Subject: Motorised box robot kit

Hello,

We mould small plastic parts and die-cut card for toy brands. One of them wants a motorised robot kit for children from eight, in which the sales carton becomes the robot's body. Plan on 100,000 kits a year.

Switched on, the robot should drive straight ahead over a table or hard floor at 0.2 to 0.4 m/s. Meanwhile two legs step, not in time with each other, and two arms wave. Each foot should rise at least 30 mm. The robot must stand on a 10 degree slope without tipping. Children will force its drive by hand, both ways, and that must not break it.

It runs on one AAA cell. The cell may be reached only with a tool, and whatever fastens its compartment must stay attached when that is opened. EN 71-1 and EN 62115 apply. Use is indoors and dry.

The closed carton may measure up to 190 x 240 x 70 mm. The built robot goes into a shop display bay, so keep it within 260 mm wide, 220 mm deep and 360 mm high with everything moving. Ready to run, it should weigh no more than 320 g.

The child has one small cross-head screwdriver and no glue, scissors or soldering iron. On our side, the moulds take nothing longer than 150 mm, and the bench can give each kit about five minutes.

We need to make the kit for 3.50 euros, packed, without the cell. Please send us a design that we can tool from.

Regards,
Purchasing and tooling

## Design

**What the brief asks of the drive**

The robot may weigh 320 g; I aim for 281 g, or 2.8 N. With 57 mm wheels, one turn covers π x 57 = 179 mm, so 100 rpm gives 0.30 m/s, the middle of the speed band.

The axle has two loads:
- Rolling, at an assumed 5 per cent of the weight: 2.8 N x 0.05 x 28.5 mm = 4 mN m.
- Lifting a leg of about 11 g on an 18 mm crank: 0.11 N x 18 mm = 2 mN m. Two legs a quarter turn apart peak at 2.8 mN m.

That makes about 7 mN m, plus the arms and friction. The hardest load is a child's hand on a wheel, which can far exceed anything the motor gives.

**Who carries the weight, and what moves the legs**

| Choice | Taken | Alternative | Why it loses |
|---|---|---|---|
| Structure | the carton's own walls | an ABS frame inside, from axle to shoulders | √(46.5² + 160.5²) = 167 mm long, beyond the 150 mm mould limit |
| Support | two driven wheels and a trailing wheel | walking on the legs | the robot would stand on the edge of one 1 mm card while the other leg is up |
| Drive | one motor, one axle | a motor for each side | 17 g and another gear train, for steering that nobody asks for |
| Reduction | worm, then spur pair | one worm on a 48-tooth wheel | the motor's axis must lie 14.5 mm from the axle: on the carton's front face, with half the motor inside, or 18 mm further forward |

The carton is 170 x 60 x 218 mm. The axle lies 14.5 mm ahead of it, so the drive bolts onto the front as one module. The trailing wheel is 95 mm behind the axle, and the body leans back 2 degrees.

**Cranks in the wheels**

Each wheel has a threaded boss 18 mm off centre. A bolt there carries the leg's lower hole, so the legs need no drive of their own and rise 36 mm. A fixed pin on the carton's side guides a slot in the leg. This pin is 100.7 mm from the axle, so it works 82.7 to 118.7 mm from the crank pin. The slot lies 31 mm to the rear of the crank hole, so the pin runs 76.7 to 114.6 mm up it. The slot's end centres are at 60 and 117 mm, and neither end acts as a stop.

The leg's top carries a pin in a slot of the arm, which swings about 40 degrees at the shoulder. The wheels sit on square axle ends, so the cranks can be set a quarter turn apart.

Width follows from the stack on each side: carton, wheel, leg, arm, bolt head. The wheel lies between carton and leg, so the guide spacer is 18.5 mm long. The outermost bolt head is 114.9 mm from the middle.

**Gearing that gives way to a hand**

A 130-size motor stands shaft down. A single-start worm turns an 18-tooth wheel, and a 15-tooth pinion beside that turns 40 teeth on the axle: 18 x 40 / 15 = 48 to 1. At 4,800 rpm the axle turns at 100 rpm.

With an assumed 45 per cent efficiency, the axle gets 0.4 x 48 x 0.45 = 8.6 mN m running and 1.8 x 48 x 0.45 = 39 mN m at stall. Running torque leaves 1.6 mN m for the arms and friction; if they take more, the motor slows, but still gives about 18 mN m at 0.2 m/s. Stall torque covers the 7 mN m five times.

The worm's lead angle is only 5.7 degrees, so the wheels will hardly turn it backwards. A hand would strip teeth. The axle gear therefore drives its hub through three sprung fingers in flutes, which ratchet over either way. I estimate release at 0.10 to 0.12 N m greased and 0.2 N m dry. At 0.2 N m the teeth see 0.2 / 0.010 = 20 N, or about 20 / (4 x 0.5 x 0.3) = 33 MPa at the pinion's roots; moist PA6 yields at about 45 MPa.

The axle hub runs in two 10.2 mm plain bearings on 10 mm journals. The axle halves clip into it. Each front wheel carries about 1 N, 79 mm out from the hub's face. The cored 7 mm root has a section modulus of 33 mm³, so the stress is 79 / 33 = 2.4 MPa, which is low for ABS. The pocketed length further out sees about the same.

**Screws that a child can turn**

Most joints use one coarse moulded thread, 5 x 1.5 mm, turned by hand. It saves metal bolts and nuts at a price of 3.50 euros. Inside the carton nothing has to be turned: nuts and bolts there have flats that key into the card, and their partners are screwed on from outside. The wheels and eyes take one small tapping screw each. The eyes are the same moulding as the wheels, so one tool makes four pieces of each kit.

**Materials and processes**

| Pieces | Material | Process | What it asks of the shape |
|---|---|---|---|
| Box, legs, arms, antenna | 1 mm card | die-cut, some folded | flat outlines, 1 mm inner fold radius |
| Body cover, eye stickers | 0.4 mm card | die-cut | print side out |
| Wheels, axle halves, bolts, nuts, spacers, eye posts, bracket, base and covers | ABS | injection moulded | draft, walls near 1.5 mm; jaws or loose cores for threads |
| Worm, clutch gear, hub, trailing pin | acetal | injection moulded | low friction, springy fingers and prongs |
| Idler gear | PA6 | injection moulded | unlike the acetal that it meshes with |
| Terminal caps | PP | injection moulded | split, springy stems |
| Contacts | brass C260, nickel-plated | stamped | barbs hold them in their slots |
| Cell spring | spring steel, nickel-plated | coiled | closed ends |

Bought parts are the motor, slide switch, eyelets, idler pin, tapping screws, battery screw and insert nut.

**Cell, switch and leads**

The switch is rated 3 A and breaks the motor's current directly; the stalled motor draws 1.1 A. There is no circuit board. Five 1.1 mm leads join cell, switch, terminals and motor, and none crosses a moving joint. Push-in caps clamp the bare ends in eyelets, so nothing is soldered at home.

The cell's lid is held by an M2 screw. Its 1.5 mm neck sits in a 1.7 mm hole that the 2 mm thread cannot drop through, so the screw stays with the lid.

**Bench work and home work**

The bench builds only the drive module. Gears and motor are laid in from the front, and the gear, motor and switch covers are screwed on from behind. At home the order is:
1. Pin the trailing wheel into its bracket, wrap the cover round the carton and bolt the bracket on.
2. Fix the lead ends with the terminal caps and fit the cell, then hook in the drive module and bolt it.
3. Screw on spacers and eyes.
4. Clip in the axle halves and fit the wheels.
5. Add legs, arms and antenna, then close the lid.

For a new cell, the lid's screw is undone and the slack lead that crosses the lid's lower end is bent aside. The axle halves pull out of their clips.

**Check against the brief**

| Target | Verdict |
|---|---|
| 0.2 to 0.4 m/s, straight | met by calculation: 0.30 m/s at 4,800 rpm, at most 0.37 m/s unloaded, both wheels on one axle |
| Feet rise 30 mm, out of time | met: 36 mm, as the leg is equally upright at top and bottom, a quarter turn apart |
| 10 degree slope | to be tested; with the weight an estimated 28 mm behind the axle and 130 mm up, 130 x tan 10° = 23 mm, which leaves 5 mm; to be recalculated with the limbs foremost |
| Drive forced by hand | to be tested; the clutch releases both ways |
| Cell behind a tool, fastener stays attached | met: the screw is captive in the lid |
| EN 71-1, EN 62115 | to be tested; no fuse limits the stalled motor's 1.5 x 1.1 = 1.7 W, so its heating must be worked out |
| Carton 190 x 240 x 70 mm | met: 171 x 218 x 60 mm with its cover; packing to be tried |
| Built 260 x 220 x 360 mm | met: 230 x about 190 x 321 mm |
| 320 g | met by estimate: 281 g, to be weighed |
| One screwdriver, no glue | met: the seam is glued beforehand, and the stickers stick by themselves |
| Mouldings to 150 mm | met: the longest is 124 mm |
| Five bench minutes | to be tested |
| 3.50 euros | not costed; card body, shared wheel tool, moulded threads and single motor serve it, but parts, bench time and packing must be priced before tooling |
| 100,000 kits a year | not shown; wing bolts alone come to 1,000,000, so cavities and cycle times are needed |
| Indoors and dry | met: bare card and open contacts suit that |

Two weak spots stay open, and carpet lies outside the brief:
- A fall from a table onto one wheel can bend an ABS axle half. Its 7 mm shaft must become thicker or of a tougher plastic, then be drop-tested.
- The crank bolts' heads pass 28.5 - 18 - 9 = 1.5 mm above the floor, so the robot is not for carpet.
- The clutch's release torque depends on its grease, which must be specified.

design.py (build123d, millimetres) builds the pieces and their assembly, and ends with product, the parts list, where each made piece names the folder of its shop programs. Its other words: bodies: what moves as one, the first standing still; joins: how the copies of a body hold; joints: a tree, each at 0 in the pose drawn; holds_by: the pair that keeps a setting, or hand, or load; loops: pins that close a linkage; couples: gears, screws, belts and cables; rolls: how it runs on the floor; cables: drawn only; order: each copy with the way it comes from, and how far; show: about six seconds of the product at work; set: formed after fitting; along: threaded on before the wire is fixed; limbs: a latch, tab or flap that bends as part of its piece; yearly: how many are made in a year; spec: the ratings, loads, sizes and flows of such a product; lead: screwed in along its way; drives: what moves each axis. Part 1 of 2:

FILE: design.py
"""Motorised box robot: a carton on two driven wheels, whose cranks work card legs and claw arms."""

from functools import cache
from math import acos, asin, atan2, ceil, cos, degrees, hypot, pi, radians, sin, sqrt, tan

from build123d import *


# ---------------------------------------------------------------- body
# Body coordinates: origin at the middle of the lower front edge, y to the rear, z up.
CARD = 1.0  # board of the box, legs, arms and antenna
PAPER = 0.4  # board of the cover and the eye stickers
CREASE = 1.0  # inner radius of a fold
SLIP = 0.1  # between two layers of board, and in a slip fit
BOX_W, BOX_D, BOX_H = 170, 60, 218
GLUE_FLAP, DUST_FLAP, TUCK = 12, 30, 15
FOLD = CREASE + CARD  # outer radius of a fold
WALL_IN = CARD + SLIP  # where a flap begins that lies inside a panel
WALL_END = WALL_IN + FOLD  # the walls fold over this far from each end of the box
PANEL_W = BOX_W - 2 * FOLD - 2  # top and bottom panel, and their tucks
TUCK_Y = BOX_D - WALL_IN  # a tuck's outer face
TUCK_CORNER = 8
LOCK_X = 74  # a slit runs in from each end of a tuck's crease to here
EAR_Z = WALL_IN + CARD + SLIP  # the edge of the ear that the slit leaves, which catches under a dust flap
FLAP_Y = (FOLD + 1.5, TUCK_Y - FOLD - 0.5)  # a dust flap's edges
# A dust flap beyond its crease, as (x, y): it tapers, and its shoulder reaches over the tuck's ear
FLAP = [(BOX_W / 2 - FOLD, FLAP_Y[0]), (BOX_W / 2 - DUST_FLAP, FLAP_Y[0] + 9), (BOX_W / 2 - DUST_FLAP, FLAP_Y[1] - 9),
        (LOCK_X + 0.5, FLAP_Y[1]), (LOCK_X + 0.5, TUCK_Y), (BOX_W / 2 - FOLD, TUCK_Y)]
COVER_H = BOX_H - CARD
SIDE_X = BOX_W / 2 + PAPER
INSIDE = PAPER + CARD  # the box's inner face, from the cover's outer
KEYHOLE, KEYHOLE_R = (7.2, 8.2), 3  # takes a spigot with two flats
RUNNING_HOLE = 8.6
CORNER = 2  # radius at the corners of the card links
LEAN = 2  # the body leans back on its trailing wheel

# ---------------------------------------------------------------- axes, as (y, z) on the body
AXLE = (-14.5, -29.5)
GUIDE = (16, 66.5)
SHOULDER = (32, 131)
EYE_X, EYE_Z = 33.5, 207
CRANK = 18
LEFT_CRANK = 150  # degrees forward of straight up
RIGHT_CRANK = LEFT_CRANK - 90  # the next flat of the square axle end
WHEELBASE = 95

# ---------------------------------------------------------------- legs, arms, antenna
# A leg's origin is its crank hole, an arm's its shoulder; (rearward, up).
LEG = [(-53, -7.5), (15, -7.5), (42, -3.5), (60, 7), (42, 134), (15, 138), (8, 162), (-26, 160), (-23, 50), (-65, 26)]
LEG_SLOT_X, LEG_SLOT = 31, (60, 117)
ARM_PIN = (-6, 152.5)
WRIST, ARM_TOP, ARM_BOTTOM = -96, 5, -39
ARM = [(WRIST, ARM_BOTTOM), (27, -32), (22, 10), (16, 30), (0, 31), (-4, 8), (WRIST, ARM_TOP)]
ARM_SLOT_Y, ARM_SLOT = -18, (-74, -25)
CLAW_FOLD = 40
CLAW_L, CLAW_KNEE, CLAW_TIP, CLAW_JAW, CLAW_GAP = 33, 21, 24, 20, 14
ANTENNA_AT = (41, 28)  # its crease, on the lid
ANTENNA_FOLD, ANTENNA_TIP_R = 40, 1.5
ANTENNA_TAB, ANTENNA_BARB = 8, 0.4
ANTENNA_WING = [(0, -8), (ANTENNA_TAB - 2, -8), (ANTENNA_TAB + ANTENNA_BARB, -2.2), (ANTENNA_TAB + ANTENNA_BARB, -CARD - SLIP),
                (ANTENNA_TAB, -CARD - SLIP), (ANTENNA_TAB, 0), (15.5, 0), (17, 16.5), (3.2, 47), (0, 47)]

# ---------------------------------------------------------------- mouldings in general
DRAFT = 0.6
WALL = 1.5
LEAD_IN = 0.3
THREAD_D, THREAD_PITCH, THREAD_H, THREAD_FLANK = 5, 1.5, 0.5, 30  # the kit's coarse right-hand thread, moulded on every bolt
THREAD_PLAY = 0.3  # an inner thread is this much larger, so that a bolt runs home freely
THREAD_L, THREAD_SPARE = 6.5, 0.6
THREAD_DEPTH = THREAD_L + THREAD_SPARE
SQUARE = 4.8  # carries a wheel or an eye

# ---------------------------------------------------------------- bolts, nuts, spacers
HEAD_D, HEAD_H, COLLAR_D, COLLAR_H = 18, 4, 14.5, 4
JOURNAL_D, JOURNAL_L, SPIGOT_FLATS = 8, 1.7, 7
WING_D, WING_DISC, WING_L, WING_T, WING_H = 15, 1.8, 8.5, 3, 5
SPACER_D, GUIDE_SPACER = 16, 18.5
SHOULDER_SPACER = GUIDE_SPACER + CARD
SHOULDER_NOSE = (12, 2)  # the spacer is this thin over this length, where the leg passes it
WING_NECK = INSIDE - SLIP  # keys a wing bolt in the box wall
WING_GRIP = WING_L - THREAD_L  # what a wing bolt clamps to a cap nut
WING_REACH = WING_L - INSIDE + THREAD_SPARE  # the floor of the thread in a spacer
NECK_HOLE = JOURNAL_D + 0.4  # a wing bolt turns in it
EYE_POST, EYE_POST_BORE = 13, 10
PIN_SEAT_X = SIDE_X + GUIDE_SPACER  # the face that a leg runs against
LEG_X = PIN_SEAT_X + 0.3
ARM_X = LEG_X + CARD + SLIP

# ---------------------------------------------------------------- wheels and axle
WHEEL_D, WHEEL_W, WHEEL_FLUTES = 57, 12, 100
FLUTE_R, FLUTE_DEPTH, RIM_DRAFT = 0.7, 0.35, 1.2
RECESS_D, RECESS = 35, 1.8
CRANK_BOSS_D, CRANK_BOSS_H = 9.5, 1.5
CRANK_TOP = WHEEL_W + CRANK_BOSS_H
CRANK_HEXAGON = (5.6, 0.8)  # flats and depth of the socket's mouth
HUB_D, OFFSET_HUB = 8.8, 8
WHEEL_SOCKET, WHEEL_SCREW_SEAT = 7, 8.3
WHEEL_X = PIN_SEAT_X - CRANK_TOP  # inner edge of the rim
STICKER_D, STICKER_NOTCH = RECESS_D - 1, CRANK_BOSS_D + 1
SHAFT_D, FLANGE_D, FLANGE_T = 7, 10, 1.6
PLUG_L, PLUG_FLATS, PLUG_BARB, PLUG_SLIT = 17.2, 5.5, 0.4, (3, 9)
PLUG_ROUND = 4  # the plug stays round this far, where it is bent most
SHAFT_BORE, SHAFT_BORE_END = 2.8, 24  # cores the root along its neutral axis
SHAFT_POCKETS, POCKET_W = 3, 2.4  # core the outer, lightly bent length from the rear, as a solid 7 mm shaft would sink
SHAFT_PAD = 42  # an ejector's flat
TRAIL_D, TRAIL_W, TRAIL_FLUTES, TRAIL_SPOKES, TRAIL_WEB = 32, 10, 56, 8, 1.2
TRAIL_HUB_D, TRAIL_HUB_L, TRAIL_PIN_D = 8, 21, 4.8
TRAIL_PIN_HEAD = (7, 2.5)
TRAIL_NECK_D, TRAIL_BARB, TRAIL_SLIT = 4, 0.35, (1.2, 9)  # its split end
TRAIL_BARB_W = 2.8  # across two flats, so that the closed prongs pass the hole
CHEEK_X, CHEEK_T, CHEEK_W, EYELET_D = 10.8, 4.2, 36, 9
BRACKET_W, BRACKET_Y, BRACKET_T = 40, (-44, 20), 1.8
BRACKET_BOLT = (12, -35)
UPSTAND_W, UPSTAND_H = 30, 13  # leans on the back of the box
PEG_W, PEG_Z, PEG_L = 12, (7, 10), 5  # passes through the back and the bottom's tuck
TRAIL = (AXLE[0] + WHEELBASE, AXLE[1] + ((TRAIL_D - WHEEL_D) / 2 + WHEELBASE * sin(radians(LEAN))) / cos(radians(LEAN)))
FORK_X = CHEEK_X + CHEEK_T + (TRAIL[1] + BRACKET_T + TRAIL_PIN_HEAD[0] / 2) * tan(radians(DRAFT))  # a cheek's outer face at the pin
TRAIL_HOLES = {1: TRAIL_PIN_D + 0.1, -1: TRAIL_NECK_D + 0.1}
UPSTAND_Y = BOX_D + PAPER - TRAIL[0]

# ---------------------------------------------------------------- drive module
# Module coordinates: origin on the back of the plate at the axle's height, y up, z to the front.
AXLE_Z = -AXLE[0]
PLATE_W, PLATE_Y, PLATE_T, PLATE_RIM = 51, (13, 108.5), 1.6, 3
EAR_X, EAR_R = 19, 9.5
WING_AT = (18, 99.5)
HOOK_AT, HOOK_W, HOOK_T, HOOK_TOE = (18, 45), 8, 2, 4  # the top of a hook's neck; its toe points up behind the card
HOOK_GAP = INSIDE + SLIP
VENT_X, VENT_Y, VENTS, VENT_PITCH = (13.2, 17.7), 19.7, 4, 2.2  # blind louvres beside the motor cover
CASE_W, CASE_Y, CASE_H = 15, 47, 14  # cell bay for IEC LR03 (AAA)
CELL_D, CELL_L, CELL_Z = 10.3, 44.3, 7.4
CRADLE_Y = (64, 80)
CONTACT_W, CONTACT_Z, CONTACT_T = 11.7, (3.2, 12.2), 0.4
CONTACT_BARB_W, CONTACT_BARB_Y = 12.6, (5.5, 7, 7.3)  # across two barbs that bite into the bay's walls; their foot, tip and shoulder
CONTACT_HOLE = (-3.8, 1.8, 1.5)  # the die's pilot
TAG_X, TAG_L, TAG_DROP, TAG_R = (2.8, 4.8), 4, 1.2, 0.4  # solder tag
SPRING_D, SPRING_WIRE, SPRING_FITTED, SPRING_FREE, SPRING_COILS = 4.5, 0.4, 5, 8, 4  # its end coil lands on the 4.3 mm minus contact of IEC LR03
MINUS_Y = CASE_Y + WALL + 0.05  # back of the minus plate
CELL_Y = MINUS_Y + CONTACT_T + SPRING_FITTED
PLUS_Y = CELL_Y + CELL_L + CONTACT_T  # back of the plus plate
LID_SCREW_Y, LID_SINK, LID_LUG_W, LID_LUG_Z = 103.8, 1.9, 8, 12.4
LID_SCREW_D, LID_SCREW_PITCH, LID_SCREW_L, LID_SCREW_NECK = 2, 0.4, 8, (1.5, 5)  # captive M2
LID_SCREW_HOLE = 1.7  # free on the neck, and too small for the thread to drop through
LID_NUT, LID_NUT_Z = (3, 3), 8.1  # knurled M2 insert nut: its hole and length, and its upper face
LID_NUT_WAY = 4.3  # lets the nut and its setting tip in from behind
LID_SCREW_WAY = (2.6, 9)  # width and floor of the slot in which the loose screw slides with its cover
TONGUE_X = (3.2, 5.8)  # the battery cover's two tongues
GRIP_X, GRIP_Y = 1.7, (61.5, 82)
LEAD_D, LEAD_HOLE, LEAD_SLOT = 1.1, 2, 4
PLUS_HOLE = (87, PLATE_RIM + LEAD_HOLE / 2 + 0.4)  # its slide draws out over the plate's rim
LEAD_NOTCH = (52.3, 55.6)  # from the cell bay to the switch
SCREW_D, PILOT_D, SCREW_HOLE, BOSS_D, SINK_D = 2.2, 1.7, 2.4, 4.5, 4.7  # ISO 7049 ST2.2
PILOT_L, PILOT_DEPTH = 7, 9
SINK, SINK_BOSS_D, SINK_BOSS_H = 2, 6.9, 3.3  # screw heads lie below the back of the plate
SWITCH_COVER_X, SWITCH_COVER_Y, SWITCH_WALL = (-20.2, -7.6), (47.2, 69.2), 1.3
SWITCH_LIP, SWITCH_CORNER = 1.2, 3  # the cover overhangs its pocket, whose upper corner is round
SWITCH_AT = (sum(SWITCH_COVER_X) / 2, 55.1)
SWITCH_L, SWITCH_W, SWITCH_H, SWITCH_PITCH, SWITCH_TRAVEL = 12.7, 6.9, 8, 4.7, 4
LEVER = (4, 3, 4)
SWITCH_Z = CASE_H + WALL - SWITCH_WALL - SWITCH_H
SWITCH_SCREW = (SWITCH_AT[0], 64.3)
SWITCH_LEAD_X = -10.1
MOTOR_D, MOTOR_FLATS, MOTOR_L, MOTOR_CAP, MOTOR_TABS = 20, 15, 25, 5, 3  # size 130 can
MOTOR_BOSS, MOTOR_TAIL, MOTOR_SHAFT = (6, 1.6), (10, 2), (2, 9.5)
MOTOR_FLOAT = 0.25
MOTOR_TAB_X = 6.6
MOTOR_Y, MOTOR_Z = 15.5, 11  # its front face and its axis
HOOD_W, HOOD_Y, HOOD_H, HOOD_WALL, HOOD_R = 23.6, (13.1, 46.9), 22, 1.4, 5  # the motor cover
HOOD_SCREW = (0, 44.8)
HOOD_PAD_Y, HOOD_PAD_H = (14.5, 25.5), 10
MOTOR_HOLE = (36, 16)
TERMINAL_AT, TERMINAL_D, TERMINAL_H = (7.2, 37.8), 7.6, 2.2
EYELET = (4, 4.4, 7.5, HOOD_WALL + TERMINAL_H, 1)  # bore, tube, flange, grip, flange height
EYELET_ROLL = (0.8, 0.4)
KNOB_D, KNOB_H, KNOB_FLUTES = 7.4, 5.5, 6
KNOB_GAP = 0.3  # over the eyelet's rim, where it nips the bare ends, 0.35 thick
STEM_D, STEM_NECK_D, STEM_SPREAD, STEM_SLIT = 3.8, 3.1, 0.12, 1.1  # two prongs, each moulded this far off the axis
STEM_BAND, STEM_BARB, STEM_BARB_W, STEM_TIP = 1, 0.3, 2, 1.6
STEM_END = -EYELET[4] - EYELET[3] - EYELET_ROLL[1]  # the eyelet's rolled edge, under its rim
CASING_W, CASING_Y, CASING_Z = 29, (-12.5, 13), (-3, 30.5)  # the gear housing
CASING_R = (10.5, 13)  # its upper and lower front round
BULGE_X, BULGE_Y = (-5.5, 10), -15.5
SEAM_Y = -5
GEAR_SCREWS, POST_H = [(0, -8.6), (-9.3, 8.6)], 6

# ---------------------------------------------------------------- gearing, 18 x 40 / 15 = 48 to 1
MODULE, PRESSURE, BACKLASH = 0.5, 20, 0.1
WORM_PITCH_D, WORM_L, WORM_AT = 5, 7.4, 1.9
WORM_LEAD, WORM_BORE = pi * MODULE, MOTOR_SHAFT[0] - 0.04
WORM_WHEEL_TEETH, PINION_TEETH, GEAR_TEETH, SHIFT = 18, 15, 40, 0.3
WORM_WHEEL_W, IDLER_X = 4, (-3.4, 8.4)
GEAR_X, GEAR_RIM_D = (4.3, 8.3), 16
HUB_BODY_D, HUB_COLLAR_D, HUB_JOURNAL_D, HUB_SHOULDER, HUB_END = 11.4, 13, 10, 12.75, 17.5
HUB_WINDOW, GEAR_BEARING_D = (4.4, 4.8), HUB_JOURNAL_D + 0.2
DETENTS, DETENT_DEPTH, DETENT_W, DETENT_FLANK = 12, 0.4, 1, 35
FINGERS, FINGER_T, PAD_ANGLE, NOSE_ANGLE, NOSE_PRELOAD = 3, 1.5, 30, 90, 0.04
NOSE_W, NOSE_RAMP = 0.6, 57  # the flank toward the finger's root, in degrees from the radius
CLUTCH_TORQUE = 0.2  # N m
IDLER_PIN_D, IDLER_PIN_L, IDLER_PIN_X = 2, 18, -6.4
IDLER_SEATS = [(-5.5, -3.7), (8.7, 10.5)]
IDLER_Z = MOTOR_Z - (WORM_PITCH_D + MODULE * WORM_WHEEL_TEETH) / 2
IDLER_Y = sqrt((MODULE * (PINION_TEETH + GEAR_TEETH) / 2) ** 2 - (AXLE_Z - IDLER_Z) ** 2)
RATIO = WORM_WHEEL_TEETH * GEAR_TEETH / PINION_TEETH

BASE = (Align.CENTER, Align.CENTER, Align.MIN)
TOP = (Align.CENTER, Align.CENTER, Align.MAX)
OVER = Rot(180, 0, 0)
CRANK_BOLT = Pos(0, CRANK, CRANK_TOP) * Rot(0, 0, -RIGHT_CRANK)  # where a link bolt comes home in a wheel


# ================================================================ features that many pieces share
def slope(height, draft=DRAFT):
    return abs(height) * tan(radians(draft))


def block(xs, ys, z0, z1, mode=Mode.ADD, r=0, draft=DRAFT):
    """A rib or pocket with these sizes at z0, which narrows toward z1."""
    w, d = abs(xs[1] - xs[0]), abs(ys[1] - ys[0])
    with BuildPart(mode=Mode.PRIVATE) as rib:
        with BuildSketch():
            RectangleRounded(w, d, r) if r else Rectangle(w, d)
        extrude(amount=abs(z1 - z0), taper=draft)
    add(Pos(sum(xs) / 2, sum(ys) / 2, z0) * Rot(180 * (z1 < z0), 0, 0) * rib.part, mode=mode)


def post(at, d, z0, z1, mode=Mode.ADD, draft=DRAFT):
    """A boss or hole of diameter d at z0, which narrows toward z1."""
    with Locations(Pos(*at, z0) * Rot(180 * (z1 < z0), 0, 0)):
        if draft:
            Cone(d / 2, d / 2 - slope(z1 - z0, draft), abs(z1 - z0), align=BASE, mode=mode)
        else:
            Cylinder(d / 2, abs(z1 - z0), align=BASE, mode=mode)


def cross_hole(y, z, d, xs, mode=Mode.SUBTRACT):
    with Locations(Pos(sum(xs) / 2, y, z) * Rot(0, 90, 0)):
        Cylinder(d / 2, abs(xs[1] - xs[0]), mode=mode)


def lead_slot(y, z, xs, mode=Mode.SUBTRACT):
    """Lets a lead through a wall on the slant."""
    with BuildSketch(Plane.YZ.offset(xs[0])) as slot:
        with Locations((y, z)):
            SlotOverall(LEAD_SLOT, LEAD_HOLE)
    extrude(slot.sketch, xs[1] - xs[0], mode=mode)


def upright_hole(z, d, ys):
    with Locations(Pos(0, sum(ys) / 2, z) * Rot(90, 0, 0)):
        Cylinder(d / 2, abs(ys[1] - ys[0]), mode=Mode.SUBTRACT)


@cache
def thread(play, start, end):
    """A threaded rod from this depth below z = 0 to that, its crest on +x at z = 0; with play, the core of an inner thread."""
    crest = (THREAD_D + play) / 2
    root = crest - THREAD_H
    gap = [(r, THREAD_PITCH / 4 + (r - root - THREAD_H / 2) * tan(radians(THREAD_FLANK))) for r in (root, crest + SLIP)]
    with BuildPart(mode=Mode.PRIVATE) as groove:
        with BuildSketch(Plane.XZ) as section:
            Polygon(*[(r, -h) for r, h in gap], *reversed(gap), align=None)
        sweep(section.sketch, path=Edge.make_helix(THREAD_PITCH, THREAD_PITCH, root), is_frenet=True)
    with BuildPart(mode=Mode.PRIVATE) as rod:
        with Locations(Pos(0, 0, -start) * Rot(0, 0, 90)):
            Cylinder(crest, end - start, align=TOP)
        for k in range(int(start / THREAD_PITCH) - 1, ceil(end / THREAD_PITCH) + 2):
            add(Pos(0, 0, (0.5 - k) * THREAD_PITCH) * groove.part, mode=Mode.SUBTRACT)
    return rod.part


def threaded_hole(datum, mouth, floor):
    """An inner thread between these depths below its bolt's datum. The bolt, once home, bears on its outer flanks."""
    bearing = THREAD_PLAY / 2 * tan(radians(THREAD_FLANK)) - 0.01
    with BuildPart(mode=Mode.PRIVATE) as core:
        add(Pos(0, 0, -bearing) * thread(THREAD_PLAY, mouth - bearing - 0.5, floor - bearing))
        post((0, 0), THREAD_D + THREAD_PLAY + 0.3, -mouth, -mouth - 0.8, draft=45)
    add(datum * core.part, mode=Mode.SUBTRACT)


def threaded_end(datum, start):
    """The end of a bolt, from this depth below the datum at z, with a lead-in at its tip."""
    tip = THREAD_D - 2 * THREAD_H - 0.4
    with BuildPart(mode=Mode.PRIVATE) as end:
        add(thread(0, start, THREAD_L))
        post((0, 0), tip + 2 * (THREAD_L + 2), 2, -THREAD_L, Mode.INTERSECT, 45)
    add(Pos(0, 0, datum) * end.part)


def square_socket(z0, z1):
    """Takes a square end, and tapers as that does."""
    flats, mouth = both(SQUARE + SLIP), both(SQUARE + SLIP + 2 * LEAD_IN)
    block(flats, flats, z0, z1, Mode.SUBTRACT)
    block(mouth, mouth, z0, z0 + (0.4 if z1 > z0 else -0.4), Mode.SUBTRACT, draft=45)


def plug(play, z0, z1, mode=Mode.ADD):
    """The plug of an axle half, or with play its socket: round at z0, then with two flats that face along x."""
    way = 1 if z1 > z0 else -1
    flat = (PLUG_FLATS + play) / 2 - slope(z1 - z0)
    with BuildPart(mode=Mode.PRIVATE) as end:
        post((0, 0), SHAFT_D + play, z0, z1)
        for side in (-1, 1):
            block((side * flat, side * SHAFT_D), both(2 * SHAFT_D), z1, z0 + way * (PLUG_ROUND + 2 * play), Mode.SUBTRACT)
    add(end.part, mode=mode)


def pilot(at, z0, z1):
    """The hole in which a tapping screw cuts its thread. Beyond the screw's reach it only cores the boss."""
    grip = z0 + (PILOT_L if z1 > z0 else -PILOT_L)
    post(at, PILOT_D, z0, grip, Mode.SUBTRACT, draft=0)
    post(at, PILOT_D, grip, z1, Mode.SUBTRACT)


def square_end(z):
    """Carries a wheel from the shoulder at z, with the pilot for the wheel's screw."""
    top = z + WHEEL_SOCKET
    end = both(SQUARE - 2 * slope(WHEEL_SOCKET - LEAD_IN))
    block(both(SQUARE), both(SQUARE), z, top - LEAD_IN)
    block(end, end, top - LEAD_IN, top, draft=45)
    pilot((0, 0), top, top - PILOT_DEPTH)


def both(width, middle=0):
    return middle - width / 2, middle + width / 2


def pair(at):
    return [(-at[0], at[1]), at]


def turned(point, angle, origin):
    a = radians(angle)
    return origin[0] + point[0] * cos(a) - point[1] * sin(a), origin[1] + point[0] * sin(a) + point[1] * cos(a)


def fluted_rim(d, width, flutes, band=0):
    """A ribbed tread from z = 0, which narrows for draft; the ribs may end in a smooth band."""
    post((0, 0), d, 0, width, draft=RIM_DRAFT)
    with PolarLocations(d / 2 + FLUTE_R - FLUTE_DEPTH, flutes, start_angle=180 / flutes):
        with Locations((0, 0, band or -1)):
            Cylinder(FLUTE_R, width + 2, rotation=(0, -RIM_DRAFT, 0), align=BASE, mode=Mode.SUBTRACT)


def gear_outline(teeth, shift, z):
    """Involute teeth, the first on +x."""
    pitch_r, pressure = MODULE * teeth / 2, radians(PRESSURE)
    base_r, tip_r, root_r = pitch_r * cos(pressure), pitch_r + MODULE * (1 + shift), pitch_r - MODULE * (1.25 - shift)
    half = (MODULE * (pi / 2 + 2 * shift * tan(pressure)) - BACKLASH / 2) / (2 * pitch_r) + tan(pressure) - pressure
    start_r = max(base_r, root_r)

    def flank(r, tooth, side):
        roll = acos(min(base_r / r, 1))
        angle = 2 * pi * tooth / teeth + side * (half - tan(roll) + roll)
        return r * cos(angle), r * sin(angle)

    with BuildSketch(Plane.XY.offset(z)) as outline:
        with BuildLine():
            for k in range(teeth):
                for side in (-1, 1):
                    ThreePointArc([flank(r, k, side) for r in (start_r, (start_r + tip_r) / 2, tip_r)])
                    if root_r < start_r:
                        Line(flank(root_r, k, side), flank(start_r, k, side))
                Line(flank(tip_r, k, -1), flank(tip_r, k, 1))
                Line(flank(root_r, k, 1), flank(root_r, k + 1, -1))
        make_face()
    return outline.sketch


def folded(plane, path, thickness, radius):
    """The section of a sheet whose middle follows path, with this inner radius at each corner."""
    with BuildSketch(plane) as section:
        with BuildLine():
            FilletPolyline(*path, radius=radius + thickness / 2)
        trace(line_width=thickness)
    return section.sketch


# ================================================================ card pieces
def keyholes(plane, places, reach):
    with BuildSketch(plane) as holes:
        with Locations(*places):
            RectangleRounded(*KEYHOLE, KEYHOLE_R)
    extrude(holes.sketch, reach, both=True, mode=Mode.SUBTRACT)


def slots(plane, windows, reach):
    with BuildSketch(plane) as holes:
        for at, size in windows:
            with Locations(at):
                RectangleRounded(*size, 0.5)
    extrude(holes.sketch, reach, both=True, mode=Mode.SUBTRACT)


def make_box():
    """Tuck-end carton from one blank, its front on y = 0 and its seam glued behind that. Top and bottom hinge on the front;
    at the back, the ears of each tuck lock behind the shoulders of two dust flaps."""
    x, mid = BOX_W / 2, CARD / 2
    with BuildPart() as box:
        walls = [(FOLD - x, mid), (x - mid, mid), (x - mid, BOX_D - mid), (mid - x, BOX_D - mid),
                 (mid - x, WALL_IN + mid), (GLUE_FLAP - x, WALL_IN + mid)]
        extrude(folded(Plane.XY.offset(WALL_END), walls, CARD, CREASE), BOX_H / 2 - WALL_END)
        extrude(folded(Plane.YZ, [(mid, WALL_END), (mid, mid), (TUCK_Y - FOLD, mid)], CARD, CREASE), PANEL_W / 2, both=True)
        extrude(folded(Plane.YZ, [(BOX_D / 2, mid), (TUCK_Y - mid, mid), (TUCK_Y - mid, WALL_END)], CARD, CREASE), LOCK_X, both=True)
        with BuildSketch(Plane.XZ.offset(-TUCK_Y)) as tuck:
            with Locations((0, EAR_Z)):
                Rectangle(PANEL_W, TUCK - EAR_Z, align=(Align.CENTER, Align.MIN))
            fillet(tuck.vertices().group_by(Axis.Y)[-1], TUCK_CORNER)
        extrude(amount=CARD)
        for side in (-1, 1):
            crease = [(side * (x - mid), WALL_END + 1), (side * (x - mid), WALL_IN + mid), (side * (x - FOLD - SLIP), WALL_IN + mid)]
            extrude(folded(Plane.XZ.offset(-FLAP_Y[1]), crease, CARD, CREASE), FLAP_Y[1] - FLAP_Y[0], dir=(0, -1, 0))
            with BuildSketch(Plane.XY.offset(WALL_IN)):
                Polygon(*[(side * u, v) for u, v in FLAP], align=None)
            extrude(amount=CARD, dir=(0, 0, 1))
        mirror(about=Plane.XY.offset(BOX_H / 2))
        keyholes(Plane.XZ, front_holes(), CARD)
        keyholes(Plane.YZ, [(y - PAPER, z) for y, z in (GUIDE, SHOULDER)], x)
        keyholes(Plane.XY, bottom_holes(), CARD)
        slots(Plane.XZ, hook_slots(), CARD)
        slots(Plane.XZ.offset(-TUCK_Y), [peg_slot()], FOLD)
        with BuildSketch(Plane.XY.offset(BOX_H)) as slit:
            Polygon(*antenna_slit(), align=None)
        extrude(slit.sketch, CARD, both=True, mode=Mode.SUBTRACT)
    return box.part


def front_holes():
    return pair((EYE_X, EYE_Z)) + [(x, y + AXLE[1]) for x, y in pair(WING_AT)]


def hook_slots():
    """Each passes a hook of the module, which then slides up behind the card."""
    height = HOOK_T + HOOK_TOE + 4 * SLIP
    return [((x, y + AXLE[1] + SLIP - height / 2), (HOOK_W + 0.8, height)) for x, y in pair(HOOK_AT)]


def peg_slot():
    return (0, sum(PEG_Z) / 2), (PEG_W + 0.8, PEG_Z[1] - PEG_Z[0] + 4 * SLIP)


def bottom_holes():
    return [(x, y + TRAIL[0] - PAPER) for x, y in pair(BRACKET_BOLT)]


def antenna_slit():
    """The vee that takes the antenna's tab."""
    x, y = ANTENNA_AT[0], ANTENNA_AT[1] - PAPER + FOLD
    faces = (FOLD + SLIP, CREASE - SLIP)
    front, back = ((x, y - r / cos(radians(ANTENNA_FOLD / 2))) for r in faces)
    right, left = ([turned((side * (ANTENNA_TAB + SLIP / 2), -r), side * ANTENNA_FOLD / 2, (x, y)) for r in faces] for side in (1, -1))
    return [front, *right, back, *reversed(left)]


def make_body_cover():
    """The printed wrapper round the front and both sides."""
    x, mid = SIDE_X - PAPER / 2, PAPER / 2
    with BuildPart() as cover:
        extrude(folded(Plane.XY, [(-x, BOX_D + PAPER), (-x, mid), (x, mid), (x, BOX_D + PAPER)], PAPER, FOLD), COVER_H)
        keyholes(Plane.XZ, front_holes(), PAPER)
        keyholes(Plane.YZ, [GUIDE, SHOULDER], SIDE_X)
        slots(Plane.XZ, hook_slots(), PAPER)
    return cover.part


def make_leg():
    with BuildPart() as leg:
        with BuildSketch() as blank:
            Polygon(*LEG, align=None)
            fillet(blank.vertices(), CORNER)
            Circle(RUNNING_HOLE / 2, mode=Mode.SUBTRACT)
            with Locations(ARM_PIN):
                RectangleRounded(*KEYHOLE, KEYHOLE_R, mode=Mode.SUBTRACT)
            with Locations((LEG_SLOT_X, sum(LEG_SLOT) / 2)):
                SlotCenterToCenter(LEG_SLOT[1] - LEG_SLOT[0], RUNNING_HOLE, rotation=90, mode=Mode.SUBTRACT)
        extrude(amount=CARD)
    return leg.part


def claw_outline():
    """From the end of the wrist's fold forward, and from the arm's middle up."""
    upper = [(0, (ARM_TOP - ARM_BOTTOM) / 2), (CLAW_KNEE, (ARM_TOP - ARM_BOTTOM) / 2), (CLAW_L, CLAW_TIP / 2), (CLAW_L, CLAW_GAP / 2), (CLAW_JAW, CLAW_GAP / 2)]
    return upper + [(u, -v) for u, v in reversed(upper)]


def make_right_arm():
    """Flat on z = 0, with the claw folded inward, toward -z."""
    wrist = Axis((WRIST, 0, -CREASE), (0, 1, 0))
    with BuildPart() as arm:
        with BuildSketch() as blank:
            Polygon(*ARM, align=None)
            fillet([v for v in blank.vertices() if v.X > WRIST], CORNER)
            Circle(RUNNING_HOLE / 2, mode=Mode.SUBTRACT)
            with Locations((sum(ARM_SLOT) / 2, ARM_SLOT_Y)):
                SlotCenterToCenter(ARM_SLOT[1] - ARM_SLOT[0], RUNNING_HOLE, mode=Mode.SUBTRACT)
        extrude(amount=CARD)
        revolve(arm.faces().sort_by(Axis.X)[0], wrist.reverse(), CLAW_FOLD)
        with BuildSketch(Pos(wrist.position) * Rot(0, -CLAW_FOLD, 0) * Pos(0, (ARM_TOP + ARM_BOTTOM) / 2, CREASE)) as claw:
            Polygon(*[(-u, v) for u, v in claw_outline()], align=None)
            fillet([v for v in claw.vertices() if v.X < 0], CORNER / 2)
        extrude(amount=CARD)
    return arm.part


def make_left_arm():
    with BuildPart() as arm:
        add(mirror(make_right_arm(), Plane.XY.offset(CARD / 2), mode=Mode.PRIVATE))
    return arm.part


def make_antenna():
    """Creased down its middle, which points to -y."""
    crease = Axis((0, FOLD, 0), (0, 0, 1))
    with BuildPart() as antenna:
        with BuildSketch(Pos(crease.position) * Rot(0, 0, ANTENNA_FOLD / 2) * Pos(0, -CREASE, 0) * Rot(90, 0, 0)) as wing:
            Polygon(*ANTENNA_WING, align=None)
            fillet(wing.vertices().group_by(Axis.Y)[-1].sort_by(Axis.X)[-1], ANTENNA_TIP_R)
        extrude(amount=CARD)
        revolve(antenna.faces().sort_by(Axis.X)[0], crease.reverse(), ANTENNA_FOLD / 2)
        mirror(about=Plane.YZ)
    return antenna.part


def make_eye_sticker():
    with BuildPart() as sticker:
        with BuildSketch():
            Circle(STICKER_D / 2)
            with Locations((0, CRANK)):
                Circle(STICKER_NOTCH / 2, mode=Mode.SUBTRACT)
        extrude(amount=PAPER)
    return sticker.part


# ================================================================ wheels and axle
def make_wheel():
    """Drive wheel and eye. Open toward z = 0; the crank's thread is on +y, and a spare hub on -y."""
    web = WHEEL_W - RECESS - WALL
    crank, top = (0, CRANK), CRANK_TOP
    with BuildPart() as wheel:
        fluted_rim(WHEEL_D, WHEEL_W, WHEEL_FLUTES, band=1)
        with Locations((0, 0, WHEEL_W - 0.8)):
            Cylinder(WHEEL_D / 2, 0.8, align=BASE, mode=Mode.SUBTRACT)
        post((0, 0), WHEEL_D - 2 * FLUTE_DEPTH - 2 * slope(WHEEL_W, RIM_DRAFT) - 0.1, WHEEL_W - 0.8, WHEEL_W, draft=40)
        post((0, 0), WHEEL_D - 2 * WALL - FLUTE_DEPTH, 0, WHEEL_W - WALL, Mode.SUBTRACT, RIM_DRAFT)
        post((0, 0), RECESS_D + 2 * WALL, WHEEL_W - WALL, web, draft=10)
        post((0, 0), RECESS_D + 0.6, WHEEL_W, WHEEL_W - RECESS, Mode.SUBTRACT, 10)
        post((0, 0), RECESS_D + 1.4, WHEEL_W, WHEEL_W - 0.6, Mode.SUBTRACT, 45)
        post((0, 0), HUB_D, web, 0)
        post((0, -OFFSET_HUB), HUB_D, web, 0)
        post((0, -OFFSET_HUB), HUB_D - 2.2, 0, web, Mode.SUBTRACT)
        square_socket(0, WHEEL_SOCKET)
        post((0, 0), SCREW_HOLE, WHEEL_SOCKET, WHEEL_SCREW_SEAT, Mode.SUBTRACT, draft=0)
        post((0, 0), SINK_D, WHEEL_SCREW_SEAT, WHEEL_W, Mode.SUBTRACT, draft=0)
        post(crank, CRANK_BOSS_D, WHEEL_W - WALL, top - 0.4)
        post(crank, CRANK_BOSS_D - 2 * slope(top - 0.4 - WHEEL_W + WALL), top - 0.4, top, draft=45)
        post(crank, CRANK_BOSS_D, WHEEL_W - WALL, 5.2)
        post(crank, 5.6, 5.2, 0.5)
        with BuildSketch(Plane.XY.offset(top)):
            with Locations(crank):
                RegularPolygon(CRANK_HEXAGON[0] / 2, 6, major_radius=False, rotation=30)
        extrude(amount=-CRANK_HEXAGON[1], mode=Mode.SUBTRACT)
        post(crank, 3, 0.5, top - THREAD_DEPTH, Mode.SUBTRACT)
        threaded_hole(CRANK_BOLT, CRANK_HEXAGON[1], THREAD_DEPTH)
    return wheel.part


def make_axle_half():
    """From the hub at z = 0 to the wheel. The two prongs of its plug clip into the hub's window."""
    length = WHEEL_X - HUB_END
    pitch = (length - SHAFT_BORE_END - 3 * WALL) / SHAFT_POCKETS
    catch = HUB_WINDOW[1] / 2 - HUB_END
    flat = PLUG_FLATS / 2 - slope(catch)
    with BuildPart() as axle:
        Cylinder(FLANGE_D / 2, FLANGE_T, align=BASE)
        fillet(axle.edges().filter_by(GeomType.CIRCLE).sort_by(Axis.Z)[-1], 0.8)
        Cylinder(SHAFT_D / 2, length, align=BASE)
        fillet([e for e in axle.edges(Select.NEW).filter_by(GeomType.CIRCLE) if e.center().Z < length], 0.6)
        square_end(length)
        plug(0, 0, -PLUG_L)
        with BuildSketch(Plane.XZ):
            Polygon((flat - 0.5, catch), (flat, catch), (flat + PLUG_BARB, catch - 0.3), (flat + PLUG_BARB, catch - 0.7),
                    (flat - 0.1, -PLUG_L), (flat - 0.5, -PLUG_L), align=None)
            mirror(about=Plane.YZ)
        extrude(amount=HUB_WINDOW[0] / 2 - LEAD_IN, both=True)
        with BuildSketch(Plane.XZ):
            with Locations((0, -PLUG_L)):
                RectangleRounded(PLUG_SLIT[0], 2 * PLUG_SLIT[1], 1)
        extrude(amount=SHAFT_D, both=True, mode=Mode.SUBTRACT)
        post((0, 0), SHAFT_BORE, PLUG_SLIT[1] - PLUG_L - 1, SHAFT_BORE_END, Mode.SUBTRACT, 0.5)
        with Locations((0, SHAFT_D / 2, SHAFT_PAD)):
            Box(4, 0.5, 8, mode=Mode.SUBTRACT)
        for k in range(SHAFT_POCKETS):
            with BuildSketch(Plane(origin=(0, -SHAFT_D / 2, SHAFT_BORE_END + WALL / 2 + (k + 0.5) * pitch), x_dir=(0, 0, 1), z_dir=(0, 1, 0))):
                SlotOverall(pitch - WALL, POCKET_W)
            extrude(amount=SHAFT_D / 2 + POCKET_W / 2, taper=2, mode=Mode.SUBTRACT)
    return axle.part


def make_trailing_wheel():
    with BuildPart() as wheel:
        fluted_rim(TRAIL_D, TRAIL_W / 2, TRAIL_FLUTES)
        post((0, 0), TRAIL_D - 2 * WALL, TRAIL_W / 2, 0, Mode.SUBTRACT, RIM_DRAFT)
        post((0, 0), TRAIL_D - WALL, 0, TRAIL_WEB / 2, draft=0)
        with PolarLocations(0, TRAIL_SPOKES // 2):
            block(both(TRAIL_D - 2 * WALL + 0.6), both(1.2), 0, TRAIL_W / 2 - 0.5)
        post((0, 0), TRAIL_HUB_D, 0, TRAIL_HUB_L / 2)
        post((0, 0), TRAIL_PIN_D + 0.25 + 2 * slope(TRAIL_HUB_L / 2), TRAIL_HUB_L / 2, 0, Mode.SUBTRACT)
        mirror(about=Plane.XY)
    return wheel.part


def make_trailing_pin():
    """Its head seats on z = 0, and its split end snaps out behind the far cheek."""
    head, shank, neck = TRAIL_PIN_HEAD[0] / 2, TRAIL_PIN_D / 2, TRAIL_NECK_D / 2
    step, catch = 0.6 - FORK_X - CHEEK_X, -2 * FORK_X - SLIP
    end = catch - 2.2
    with BuildPart() as pin:
        with BuildSketch(Plane.XZ):
            Polygon((0, end), (neck - LEAD_IN, end), (neck + TRAIL_BARB, catch - 0.5), (neck + TRAIL_BARB, catch), (neck, catch), (neck, step - 0.4),
                    (shank, step), (shank, 0), (head, 0), (head, TRAIL_PIN_HEAD[1]), (0, TRAIL_PIN_HEAD[1]), align=None)
        revolve(axis=Axis.Z)
        chamfer(pin.edges().filter_by(GeomType.CIRCLE).sort_by(Axis.Z)[-1], 0.5)
        with BuildSketch(Plane.XZ):
            with Locations((0, end)):
                SlotOverall(2 * TRAIL_SLIT[1], TRAIL_SLIT[0], rotation=90)
        extrude(amount=TRAIL_PIN_D, both=True, mode=Mode.SUBTRACT)
        for side in (-1, 1):
            block(both(2 * TRAIL_PIN_D), (side * TRAIL_BARB_W / 2, side * TRAIL_PIN_D), catch, end, Mode.SUBTRACT, draft=0)
    return pin.part


def cheek_pocket():
    """The sunk panel in the outer face of a cheek, as (y, z)."""
    return [(-CHEEK_W / 2 + 3.5, -BRACKET_T - 1), (-1.5, TRAIL[1] + 6.5), (1.5, TRAIL[1] + 6.5), (CHEEK_W / 2 - 3.5, -BRACKET_T - 1)]


def peg_window():
    """In the bracket's plate, for the steel that forms the peg's underside."""
    return both(PEG_W + 0.4), (UPSTAND_Y - PEG_L - 0.2, UPSTAND_Y + 0.2)


def make_trailing_bracket():
    """A fork under the rear of the box. Its top is z = 0, over the wheel's axis. The back of the box stands on two ledges of
    the upstand, whose peg pins the bottom's tuck shut."""
    drop = TRAIL[1]
    with BuildPart() as bracket:
        with BuildSketch(Plane.YZ.offset(CHEEK_X - 1)):
            Polygon((-CHEEK_W / 2, -BRACKET_T), (-EYELET_D / 2, drop + 1), (EYELET_D / 2, drop + 1), (CHEEK_W / 2, -BRACKET_T), align=None)
            with Locations((0, drop)):
                Circle(EYELET_D / 2 - 0.1)
        extrude(amount=CHEEK_T + 2)
        grow = slope(drop + BRACKET_T)
        block((CHEEK_X - grow, CHEEK_X + CHEEK_T), both(2 * CHEEK_W), -BRACKET_T, drop - EYELET_D, Mode.INTERSECT)
        with BuildSketch(Plane.YZ.offset(CHEEK_X + WALL)):
            Polygon(*cheek_pocket(), align=None)
        extrude(amount=CHEEK_T, mode=Mode.SUBTRACT)
        mirror(about=Plane.YZ)
        for side, d in TRAIL_HOLES.items():
            cross_hole(0, drop, d, (0, side * 2 * CHEEK_X))
        for d, x in zip(TRAIL_HOLES.values(), (FORK_X, -CHEEK_X)):  # lead-ins for the pin
            with Locations(Pos(x + 0.2, 0, drop) * Rot(0, -90, 0)):
                Cone(d / 2 + LEAD_IN + 0.2, d / 2 - 0.2, LEAD_IN + 0.4, align=BASE, mode=Mode.SUBTRACT)
        block(both(BRACKET_W), BRACKET_Y, 0, -BRACKET_T, r=5, draft=2)
        for at in pair(BRACKET_BOLT):
            post(at, NECK_HOLE, -BRACKET_T, 0, Mode.SUBTRACT, draft=0)
        block(both(UPSTAND_W), (UPSTAND_Y, UPSTAND_Y + BRACKET_T + 0.2), 0, UPSTAND_H)
        for side in (-1, 1):
            block((side * (PEG_W / 2 + 1), side * (UPSTAND_W / 2 - 1)), (UPSTAND_Y - CARD, UPSTAND_Y + 1), 0, WALL_END)
            for z, reach, thick in ((0, UPSTAND_H, 1.3), (UPSTAND_H - 1, BRACKET_T, 1)):  # gussets
                with BuildSketch(Plane.XY.offset(z)):
                    with Locations((side * (CHEEK_X + 1), UPSTAND_Y + 1)):
                        Rectangle(thick, reach - 1, align=(Align.CENTER, Align.MIN))
            loft()
        with BuildSketch(Plane.YZ):
            root, tip = UPSTAND_Y + 1, UPSTAND_Y - PEG_L
            Polygon((root, PEG_Z[0]), (root, PEG_Z[1]), (tip + 1.5, PEG_Z[1]), (tip, PEG_Z[1] - 0.9), (tip, PEG_Z[0] + 0.9), (tip + 1.5, PEG_Z[0]), align=None)
        extrude(amount=PEG_W / 2, both=True)
        block(*peg_window(), -BRACKET_T, PEG_Z[0], Mode.SUBTRACT)
    return bracket.part


# ================================================================ fasteners of the linkage
def grip_head(z):
    """The cupped head of a bolt or nut, from its collar's face at z, with a bar across for the fingers."""
    face = z + COLLAR_H + HEAD_H
    with BuildPart(mode=Mode.PRIVATE) as head:
        post((0, 0), HEAD_D, z + COLLAR_H, face, draft=0)
        rims = head.edges().filter_by(GeomType.CIRCLE).sort_by(Axis.Z)
        fillet(rims[0], 1)
        fillet(head.edges().filter_by(GeomType.CIRCLE).sort_by(Axis.Z)[-1], 1.3)
        post((0, 0), COLLAR_D, z + COLLAR_H, z, draft=RIM_DRAFT)
        post((0, 0), COLLAR_D, face, face - 2, Mode.SUBTRACT, 20)
        post((0, 0), COLLAR_D - 2 * WALL, face - 2, z + WALL, Mode.SUBTRACT, RIM_DRAFT)
        block(both(2), both(COLLAR_D - 0.6), z + WALL, face - 0.4)
    add(head.part)


def spigot_flats(z0, z1):
    for side in (-1, 1):
        block((side * SPIGOT_FLATS / 2, side * JOURNAL_D), both(JOURNAL_D), z0, z1, Mode.SUBTRACT, draft=0)


def make_link_bolt():
    """Seats on z = 0, so that the card on its journal stays free."""
    with BuildPart() as bolt:
        grip_head(JOURNAL_L)
        post((0, 0), JOURNAL_D, 0, JOURNAL_L, draft=0)
        threaded_end(0, 0)
    return bolt.part


def make_cap_nut():
    """Clamps a card that lies from z = 0, and is keyed in it; its spigot is a little shorter than that is thick."""
    with BuildPart() as nut:
        grip_head(CARD)
        post((0, 0), JOURNAL_D, SLIP, CARD, draft=0)
        spigot_flats(0, CARD)
        post((0, 0), JOURNAL_D, CARD + WALL, THREAD_DEPTH + 1)
        threaded_hole(OVER, SLIP, THREAD_DEPTH)
    return nut.part


def make_wing_bolt():
    """Its neck turns freely in module and bracket. Put through a keyhole from inside the box, it stands fast for a spacer."""
    with BuildPart() as bolt:
        with BuildSketch(Plane.XZ):
            with Locations((0, WING_DISC - 0.6)):
                Ellipse(WING_D / 2 - 0.3, WING_H + 0.6)
                Rectangle(WING_D, WING_D, align=(Align.CENTER, Align.MAX), mode=Mode.SUBTRACT)
        extrude(amount=WING_T, both=True)
        block(both(2 * WING_D), both(WING_T), WING_DISC - 0.6, WING_DISC + WING_H + 1, Mode.INTERSECT, draft=4)
        post((0, 0), WING_D, 0, WING_DISC - 0.6, draft=2)
        post((0, 0), WING_D - 2 * slope(WING_DISC - 0.6, 2), WING_DISC - 0.6, WING_DISC, draft=60)
        post((0, 0), JOURNAL_D, 0, -WING_NECK, draft=0)
        spigot_flats(-WING_NECK, 0)
        threaded_end(-WING_GRIP, WING_NECK - WING_GRIP)
    return bolt.part


def stand_off(length):
    """A cup that bears on the box at z = 0, round a tube that is screwed from outside onto a wing bolt."""
    post((0, 0), SPACER_D, 0, length - 0.5)
    post((0, 0), SPACER_D - 2 * slope(length - 0.5), length - 0.5, length, draft=45)
    post((0, 0), SPACER_D - 2 * WALL + 0.4, 0, length - WALL, Mode.SUBTRACT)
    post((0, 0), JOURNAL_D + 2 * slope(length - WALL), length - WALL, 0)
    threaded_hole(Pos(0, 0, WING_GRIP - INSIDE) * OVER, INSIDE - WING_GRIP, THREAD_DEPTH)


def spacer(length, nose_d=0, nose_l=0):
    with BuildPart() as piece:
        stand_off(length - nose_l)
        if nose_l:
            post((0, 0), nose_d, length - nose_l, length)
        post((0, 0), THREAD_D - 1, length - THREAD_DEPTH, WING_REACH + WALL, Mode.SUBTRACT)
        threaded_hole(Pos(0, 0, length), 0, THREAD_DEPTH)
    return piece.part


def make_guide_spacer():
    return spacer(GUIDE_SPACER)


def make_shoulder_spacer():
    return spacer(SHOULDER_SPACER, *SHOULDER_NOSE)


def make_eye_post():
    """Carries an eye by its square hub."""
    with BuildPart() as piece:
        stand_off(EYE_POST)
        square_end(EYE_POST)
        post((0, 0), THREAD_D - 1, WING_REACH, EYE_POST_BORE, Mode.SUBTRACT)
    return piece.part


# ================================================================ drive module
def switch_pocket():
    """Three walls round the switch, which stand against the cell bay."""
    (x0, x1), (y0, y1) = (SWITCH_COVER_X[0] + SWITCH_LIP, -CASE_W / 2 + 0.5), SWITCH_COVER_Y
    top = SWITCH_Z + SWITCH_H
    with BuildPart(mode=Mode.PRIVATE) as pocket:
        with BuildSketch(Plane.XY.offset(PLATE_T)) as outline:
            with Locations(((x0 + x1) / 2, (y0 + y1) / 2)):
                Rectangle(x1 - x0, y1 - y0)
            fillet(outline.vertices().group_by(Axis.X)[0].sort_by(Axis.Y)[-1], SWITCH_CORNER)
        extrude(amount=top - PLATE_T, taper=DRAFT)
        block((x0 + SWITCH_WALL, x1 + 3), (y0 + SWITCH_WALL - 0.1, y1 - SWITCH_WALL), top, SINK_BOSS_H, Mode.SUBTRACT, SWITCH_CORNER - SWITCH_WALL - 0.7)
        block((x0 + SWITCH_WALL + 0.2, x1 + 3), (y0 + SWITCH_WALL + 0.1, SWITCH_SCREW[1] - SINK_BOSS_D / 2), SINK_BOSS_H, PLATE_T, Mode.SUBTRACT, 0.8)
        block((-CASE_W / 2 + 0.2, x1 + 1), SWITCH_COVER_Y, top, CASE_H, Mode.SUBTRACT, draft=0)
    return pocket.part


def hooks():
    """They go through slots in the box's front, and slide up behind the card. Each narrows outward, for its slide."""
    (x, y), back = HOOK_AT, -HOOK_GAP - HOOK_T
    with BuildPart(mode=Mode.PRIVATE) as hook:
        with BuildSketch(Plane.YZ.offset(x - HOOK_W / 2)):
            Polygon((y - HOOK_T, 0.5), (y - HOOK_T + slope(back, 2), back), (y + HOOK_TOE, back), (y + HOOK_TOE, -HOOK_GAP - 0.8),
                    (y + HOOK_TOE - 1.5, -HOOK_GAP), (y, -HOOK_GAP), (y, 0.5), align=None)
        extrude(amount=HOOK_W, taper=DRAFT)
        mirror(about=Plane.YZ)
    return hook.part

def make_module_base():
    """Plate, cell bay, switch seat, motor cradle and the rear half of the gear housing."""
    floor, motor_end = CASING_Z[0] + WALL, MOTOR_Y + MOTOR_L
    bay = CASE_W - 2 * WALL
    with BuildPart() as base:
        with BuildSketch() as outline:
            with Locations((0, sum(PLATE_Y) / 2)):
                RectangleRounded(PLATE_W, PLATE_Y[1] - PLATE_Y[0], 6)
            with Locations((0, PLATE_Y[1] - EAR_R)):
                SlotCenterToCenter(2 * EAR_X, 2 * EAR_R)
        extrude(amount=PLATE_RIM)
        with BuildSketch(Plane.XY.offset(PLATE_T)):
            add(outline.sketch)
            offset(amount=-1.2)
        extrude(amount=PLATE_RIM, mode=Mode.SUBTRACT)
        block(both(CASING_W - 3), both(4, PLATE_Y[0]), PLATE_T, PLATE_RIM, Mode.SUBTRACT, draft=0)
        for side in (-1, 1):
            for k in range(VENTS):
                block([side * x for x in VENT_X], both(1.4, VENT_Y + k * VENT_PITCH), PLATE_T, PLATE_T - 0.6, Mode.SUBTRACT, draft=0)

        # gear housing
        block(both(CASING_W), (CASING_Y[0], MOTOR_Y), CASING_Z[0], 0, r=2, draft=0)
        block(BULGE_X, (BULGE_Y, 0), CASING_Z[0], 0, r=2, draft=0)
        block(both(CASING_W), CASING_Y, 0, AXLE_Z, r=2)
        block(BULGE_X, (BULGE_Y, 0), 0, AXLE_Z, r=2)
        block(both(CASING_W - 2 * WALL), (CASING_Y[0] + WALL, CASING_Y[1] - WALL), AXLE_Z, floor, Mode.SUBTRACT, r=0.8)
        block((BULGE_X[0] + WALL, BULGE_X[1] - WALL), (BULGE_Y + WALL, 0), AXLE_Z, floor, Mode.SUBTRACT, r=0.8)
        block(both(HOOD_W - 1.4), (0, MOTOR_Y - 1.1), AXLE_Z, floor, Mode.SUBTRACT)
        cross_hole(0, AXLE_Z, GEAR_BEARING_D, both(CASING_W))
        for xs in IDLER_SEATS:
            block(xs, both(5.2, IDLER_Y), floor, IDLER_Z + IDLER_PIN_D / 2)
            with BuildSketch(Plane.YZ.offset(xs[0])):
                with Locations((IDLER_Y, IDLER_Z + IDLER_PIN_D)):
                    SlotCenterToCenter(2 * IDLER_PIN_D, IDLER_PIN_D + 0.04, rotation=90)
            extrude(amount=xs[1] - xs[0], mode=Mode.SUBTRACT)
        block(IDLER_SEATS[1], (-5, IDLER_Y - 2), floor, AXLE_Z - HUB_BODY_D / 2 - 0.5)  # keeps the clutch gear on its flutes
        for at in GEAR_SCREWS:
            post(at, BOSS_D + 0.4, floor, POST_H)
            post(at, SCREW_HOLE + 2 * slope(POST_H - CASING_Z[0]), POST_H, CASING_Z[0], Mode.SUBTRACT)

        # motor cradle
        block(both(MOTOR_D - 2), (MOTOR_Y - 1.3, MOTOR_Y), PLATE_T, MOTOR_Z)
        upright_hole(MOTOR_Z, MOTOR_BOSS[0] + 0.2, (MOTOR_Y - 2, MOTOR_Y))
        for side in (-1, 1):
            block(both(1.2, side * 4.6), (MOTOR_Y - 0.5, motor_end - MOTOR_CAP - 1), PLATE_T, MOTOR_Z - MOTOR_FLATS / 2, draft=0)
            block(both(1.8, side * 6.3), (motor_end + MOTOR_FLOAT, motor_end + MOTOR_FLOAT + WALL), PLATE_T, MOTOR_Z - 2)

        # cell bay
        block(both(CASE_W), (CASE_Y, PLATE_Y[1]), 0, CASE_H)
        block(both(bay + 2 * slope(CASE_H)), (CASE_Y + WALL - slope(CASE_H), PLATE_Y[1] - WALL), CASE_H, PLATE_T, Mode.SUBTRACT)
        block(both(bay + 1), (PLUS_Y, PLUS_Y + WALL), PLATE_T, CASE_H)
        for y in CRADLE_Y:
            block(both(bay + 1), both(1.2, y), PLATE_T, CELL_Z - 2)
            upright_hole(CELL_Z, CELL_D + 0.3, both(2, y))
        for back, way in ((MINUS_Y, 1), (PLUS_Y, -1)):  # slots for the contact plates
            for side in (-1, 1):
                guide = (side * (CELL_D / 2 + 0.15), side * (bay / 2 + 0.5))
                block(guide, (back + way * (CONTACT_T + 0.15), back + way * (CONTACT_T + 1.45)), PLATE_T, CASE_H - 2)
                block(guide, (back - way * 0.5, back + way), PLATE_T, CONTACT_Z[0], draft=0)
        block(both(LID_LUG_W - 0.4), (PLUS_Y + 1, PLATE_Y[1] - 1), PLATE_T, LID_LUG_Z)
        block(both(LID_SCREW_WAY[0]), (LID_SCREW_Y - LID_SCREW_WAY[0] / 2, PLATE_Y[1] - WALL), LID_LUG_Z, LID_SCREW_WAY[1], Mode.SUBTRACT)
        post((0, LID_SCREW_Y), LID_SCREW_D + 0.3, LID_SCREW_WAY[1], LID_NUT_Z, Mode.SUBTRACT, draft=0)
        post((0, LID_SCREW_Y), LID_NUT_WAY, 0, LID_NUT_Z - LID_NUT[1], Mode.SUBTRACT)
        post((0, LID_SCREW_Y), LID_NUT[0], LID_NUT_Z - LID_NUT[1], LID_NUT_Z, Mode.SUBTRACT, draft=0)
        post((0, LID_SCREW_Y), LID_NUT[0] + 2 * LEAD_IN, LID_NUT_Z - LID_NUT[1], LID_NUT_Z - LID_NUT[1] + 0.4, Mode.SUBTRACT, 45)
        block(both(LID_LUG_W + 0.4), (PLATE_Y[1] - 2, PLATE_Y[1] + 1), CASE_H, LID_LUG_Z, Mode.SUBTRACT, draft=0)
        for side in (-1, 1):
            block((side * (TONGUE_X[0] - 0.2), side * (TONGUE_X[1] + 0.2)), (CASE_Y - 1, MINUS_Y + 0.1), CASE_H, LID_LUG_Z - 0.1, Mode.SUBTRACT, draft=0)
        block((-CASE_W / 2 - 0.5, -bay / 2 + 0.5), LEAD_NOTCH, CASE_H, PLATE_T + 0.6, Mode.SUBTRACT)
        lead_slot(*PLUS_HOLE, (bay / 2 - 0.5, CASE_W / 2 + 0.5))

        # switch pocket, screw seats and fixings
        add(switch_pocket())
        for y in both(SWITCH_PITCH, SWITCH_AT[1]):
            block((SWITCH_AT[0] - 3, SWITCH_AT[0] + 1), both(1.2, y), PLATE_T, SWITCH_Z)
        for at in (HOOD_SCREW, SWITCH_SCREW):
            post(at, SINK_BOSS_D, PLATE_T, SINK_BOSS_H)
            post(at, SINK_D, 0, SINK, Mode.SUBTRACT, draft=0)
            post(at, SCREW_HOLE, SINK, SINK_BOSS_H, Mode.SUBTRACT, draft=0)
        for at in pair(WING_AT):
            post(at, NECK_HOLE, 0, PLATE_T, Mode.SUBTRACT, draft=0)
        add(hooks())
    return base.part


def casing_front(xs, ys, front, rounds, edge):
    """A length of the gear housing's rounded front, standing on the axle's plane."""
    with BuildPart(mode=Mode.PRIVATE) as barrel:
        block(xs, ys, AXLE_Z, front)
        for end, radius in zip((-1, 0), rounds):
            fillet(barrel.edges().filter_by(Axis.X).group_by(Axis.Z)[-1].sort_by(Axis.Y)[end], radius)
        sides = barrel.faces().sort_by(Axis.X)
        fillet([e for f in (sides[0], sides[-1]) for e in f.edges() if e.center().Z > AXLE_Z + 0.1], edge)
    return barrel.part


def gear_cover_notches():
    """The front halves of the axle's bearings, and the opening that traps the motor cover's tongue."""
    with BuildPart() as notches:
        cross_hole(0, AXLE_Z, GEAR_BEARING_D, both(CASING_W), Mode.ADD)
        block(both(HOOD_W - 1.2), (IDLER_Y + 2, CASING_Y[1] + 1), AXLE_Z, HOOD_H + 0.05)
    return notches.part


def make_gear_cover():
    lean = slope(AXLE_Z)  # the base's walls have narrowed by this much

    def barrel(inset):
        k = lean + inset
        main = casing_front(both(CASING_W - 2 * k), (CASING_Y[0] + k, CASING_Y[1] - k), CASING_Z[1] - inset, [r - inset for r in CASING_R], 2 - inset)
        bulge = casing_front((BULGE_X[0] + k, BULGE_X[1] - k), (BULGE_Y + k, 8 - k), CASING_Z[1] - 1 - inset, (6 - inset, CASING_R[1] + 1.5 - inset), 2 - inset)
        return [main, bulge]

    with BuildPart() as room:
        add(barrel(WALL - lean))
        for at in GEAR_SCREWS:
            post(at, BOSS_D + 2 * slope(CASING_Z[1] - POST_H), CASING_Z[1], POST_H, Mode.SUBTRACT)
        for xs in IDLER_SEATS:
            block(both(1.9, sum(xs) / 2), both(3.8, IDLER_Y), CASING_Z[1], IDLER_Z, Mode.SUBTRACT)
    with BuildPart() as cover:
        add(barrel(0))
        seam_z = CASING_Z[1] - CASING_R[1] + sqrt(CASING_R[1] ** 2 - (SEAM_Y - CASING_Y[0] - 0.2 - CASING_R[1]) ** 2)
        block(both(CASING_W - 5), both(0.8, SEAM_Y), seam_z - 1, seam_z + 0.4, draft=0)  # bead across the front
        add(room.part, mode=Mode.SUBTRACT)
        add(gear_cover_notches(), mode=Mode.SUBTRACT)
        for at in GEAR_SCREWS:
            post(at, BOSS_D + 2 * slope(AXLE_Z - POST_H), AXLE_Z, POST_H)
            pilot(at, POST_H, HOOD_H)
        for xs in IDLER_SEATS:  # fingers that keep the idler pin down
            k = slope(CASING_Z[1] - AXLE_Z)
            block(both(1.9 - 2 * k, sum(xs) / 2), both(3.8 - 2 * k, IDLER_Y), AXLE_Z, IDLER_Z + IDLER_PIN_D / 2 + 0.05)
    return cover.part


def hood(inset, y0):
    with BuildPart() as shape:
        block(both(HOOD_W - 2 * inset), (y0, HOOD_Y[1] - inset), PLATE_T, HOOD_H - inset)
        fillet(shape.edges().filter_by(Axis.X).group_by(Axis.Z)[-1].sort_by(Axis.Y)[-1], HOOD_R - inset)
        if not inset:
            sides = shape.faces().sort_by(Axis.X)
            fillet([e for f in (sides[0], sides[-1]) for e in f.edges() if e.center().Z > PLATE_T + 0.1 and e.center().Y > y0 + 1], 0.9)
    return shape.part
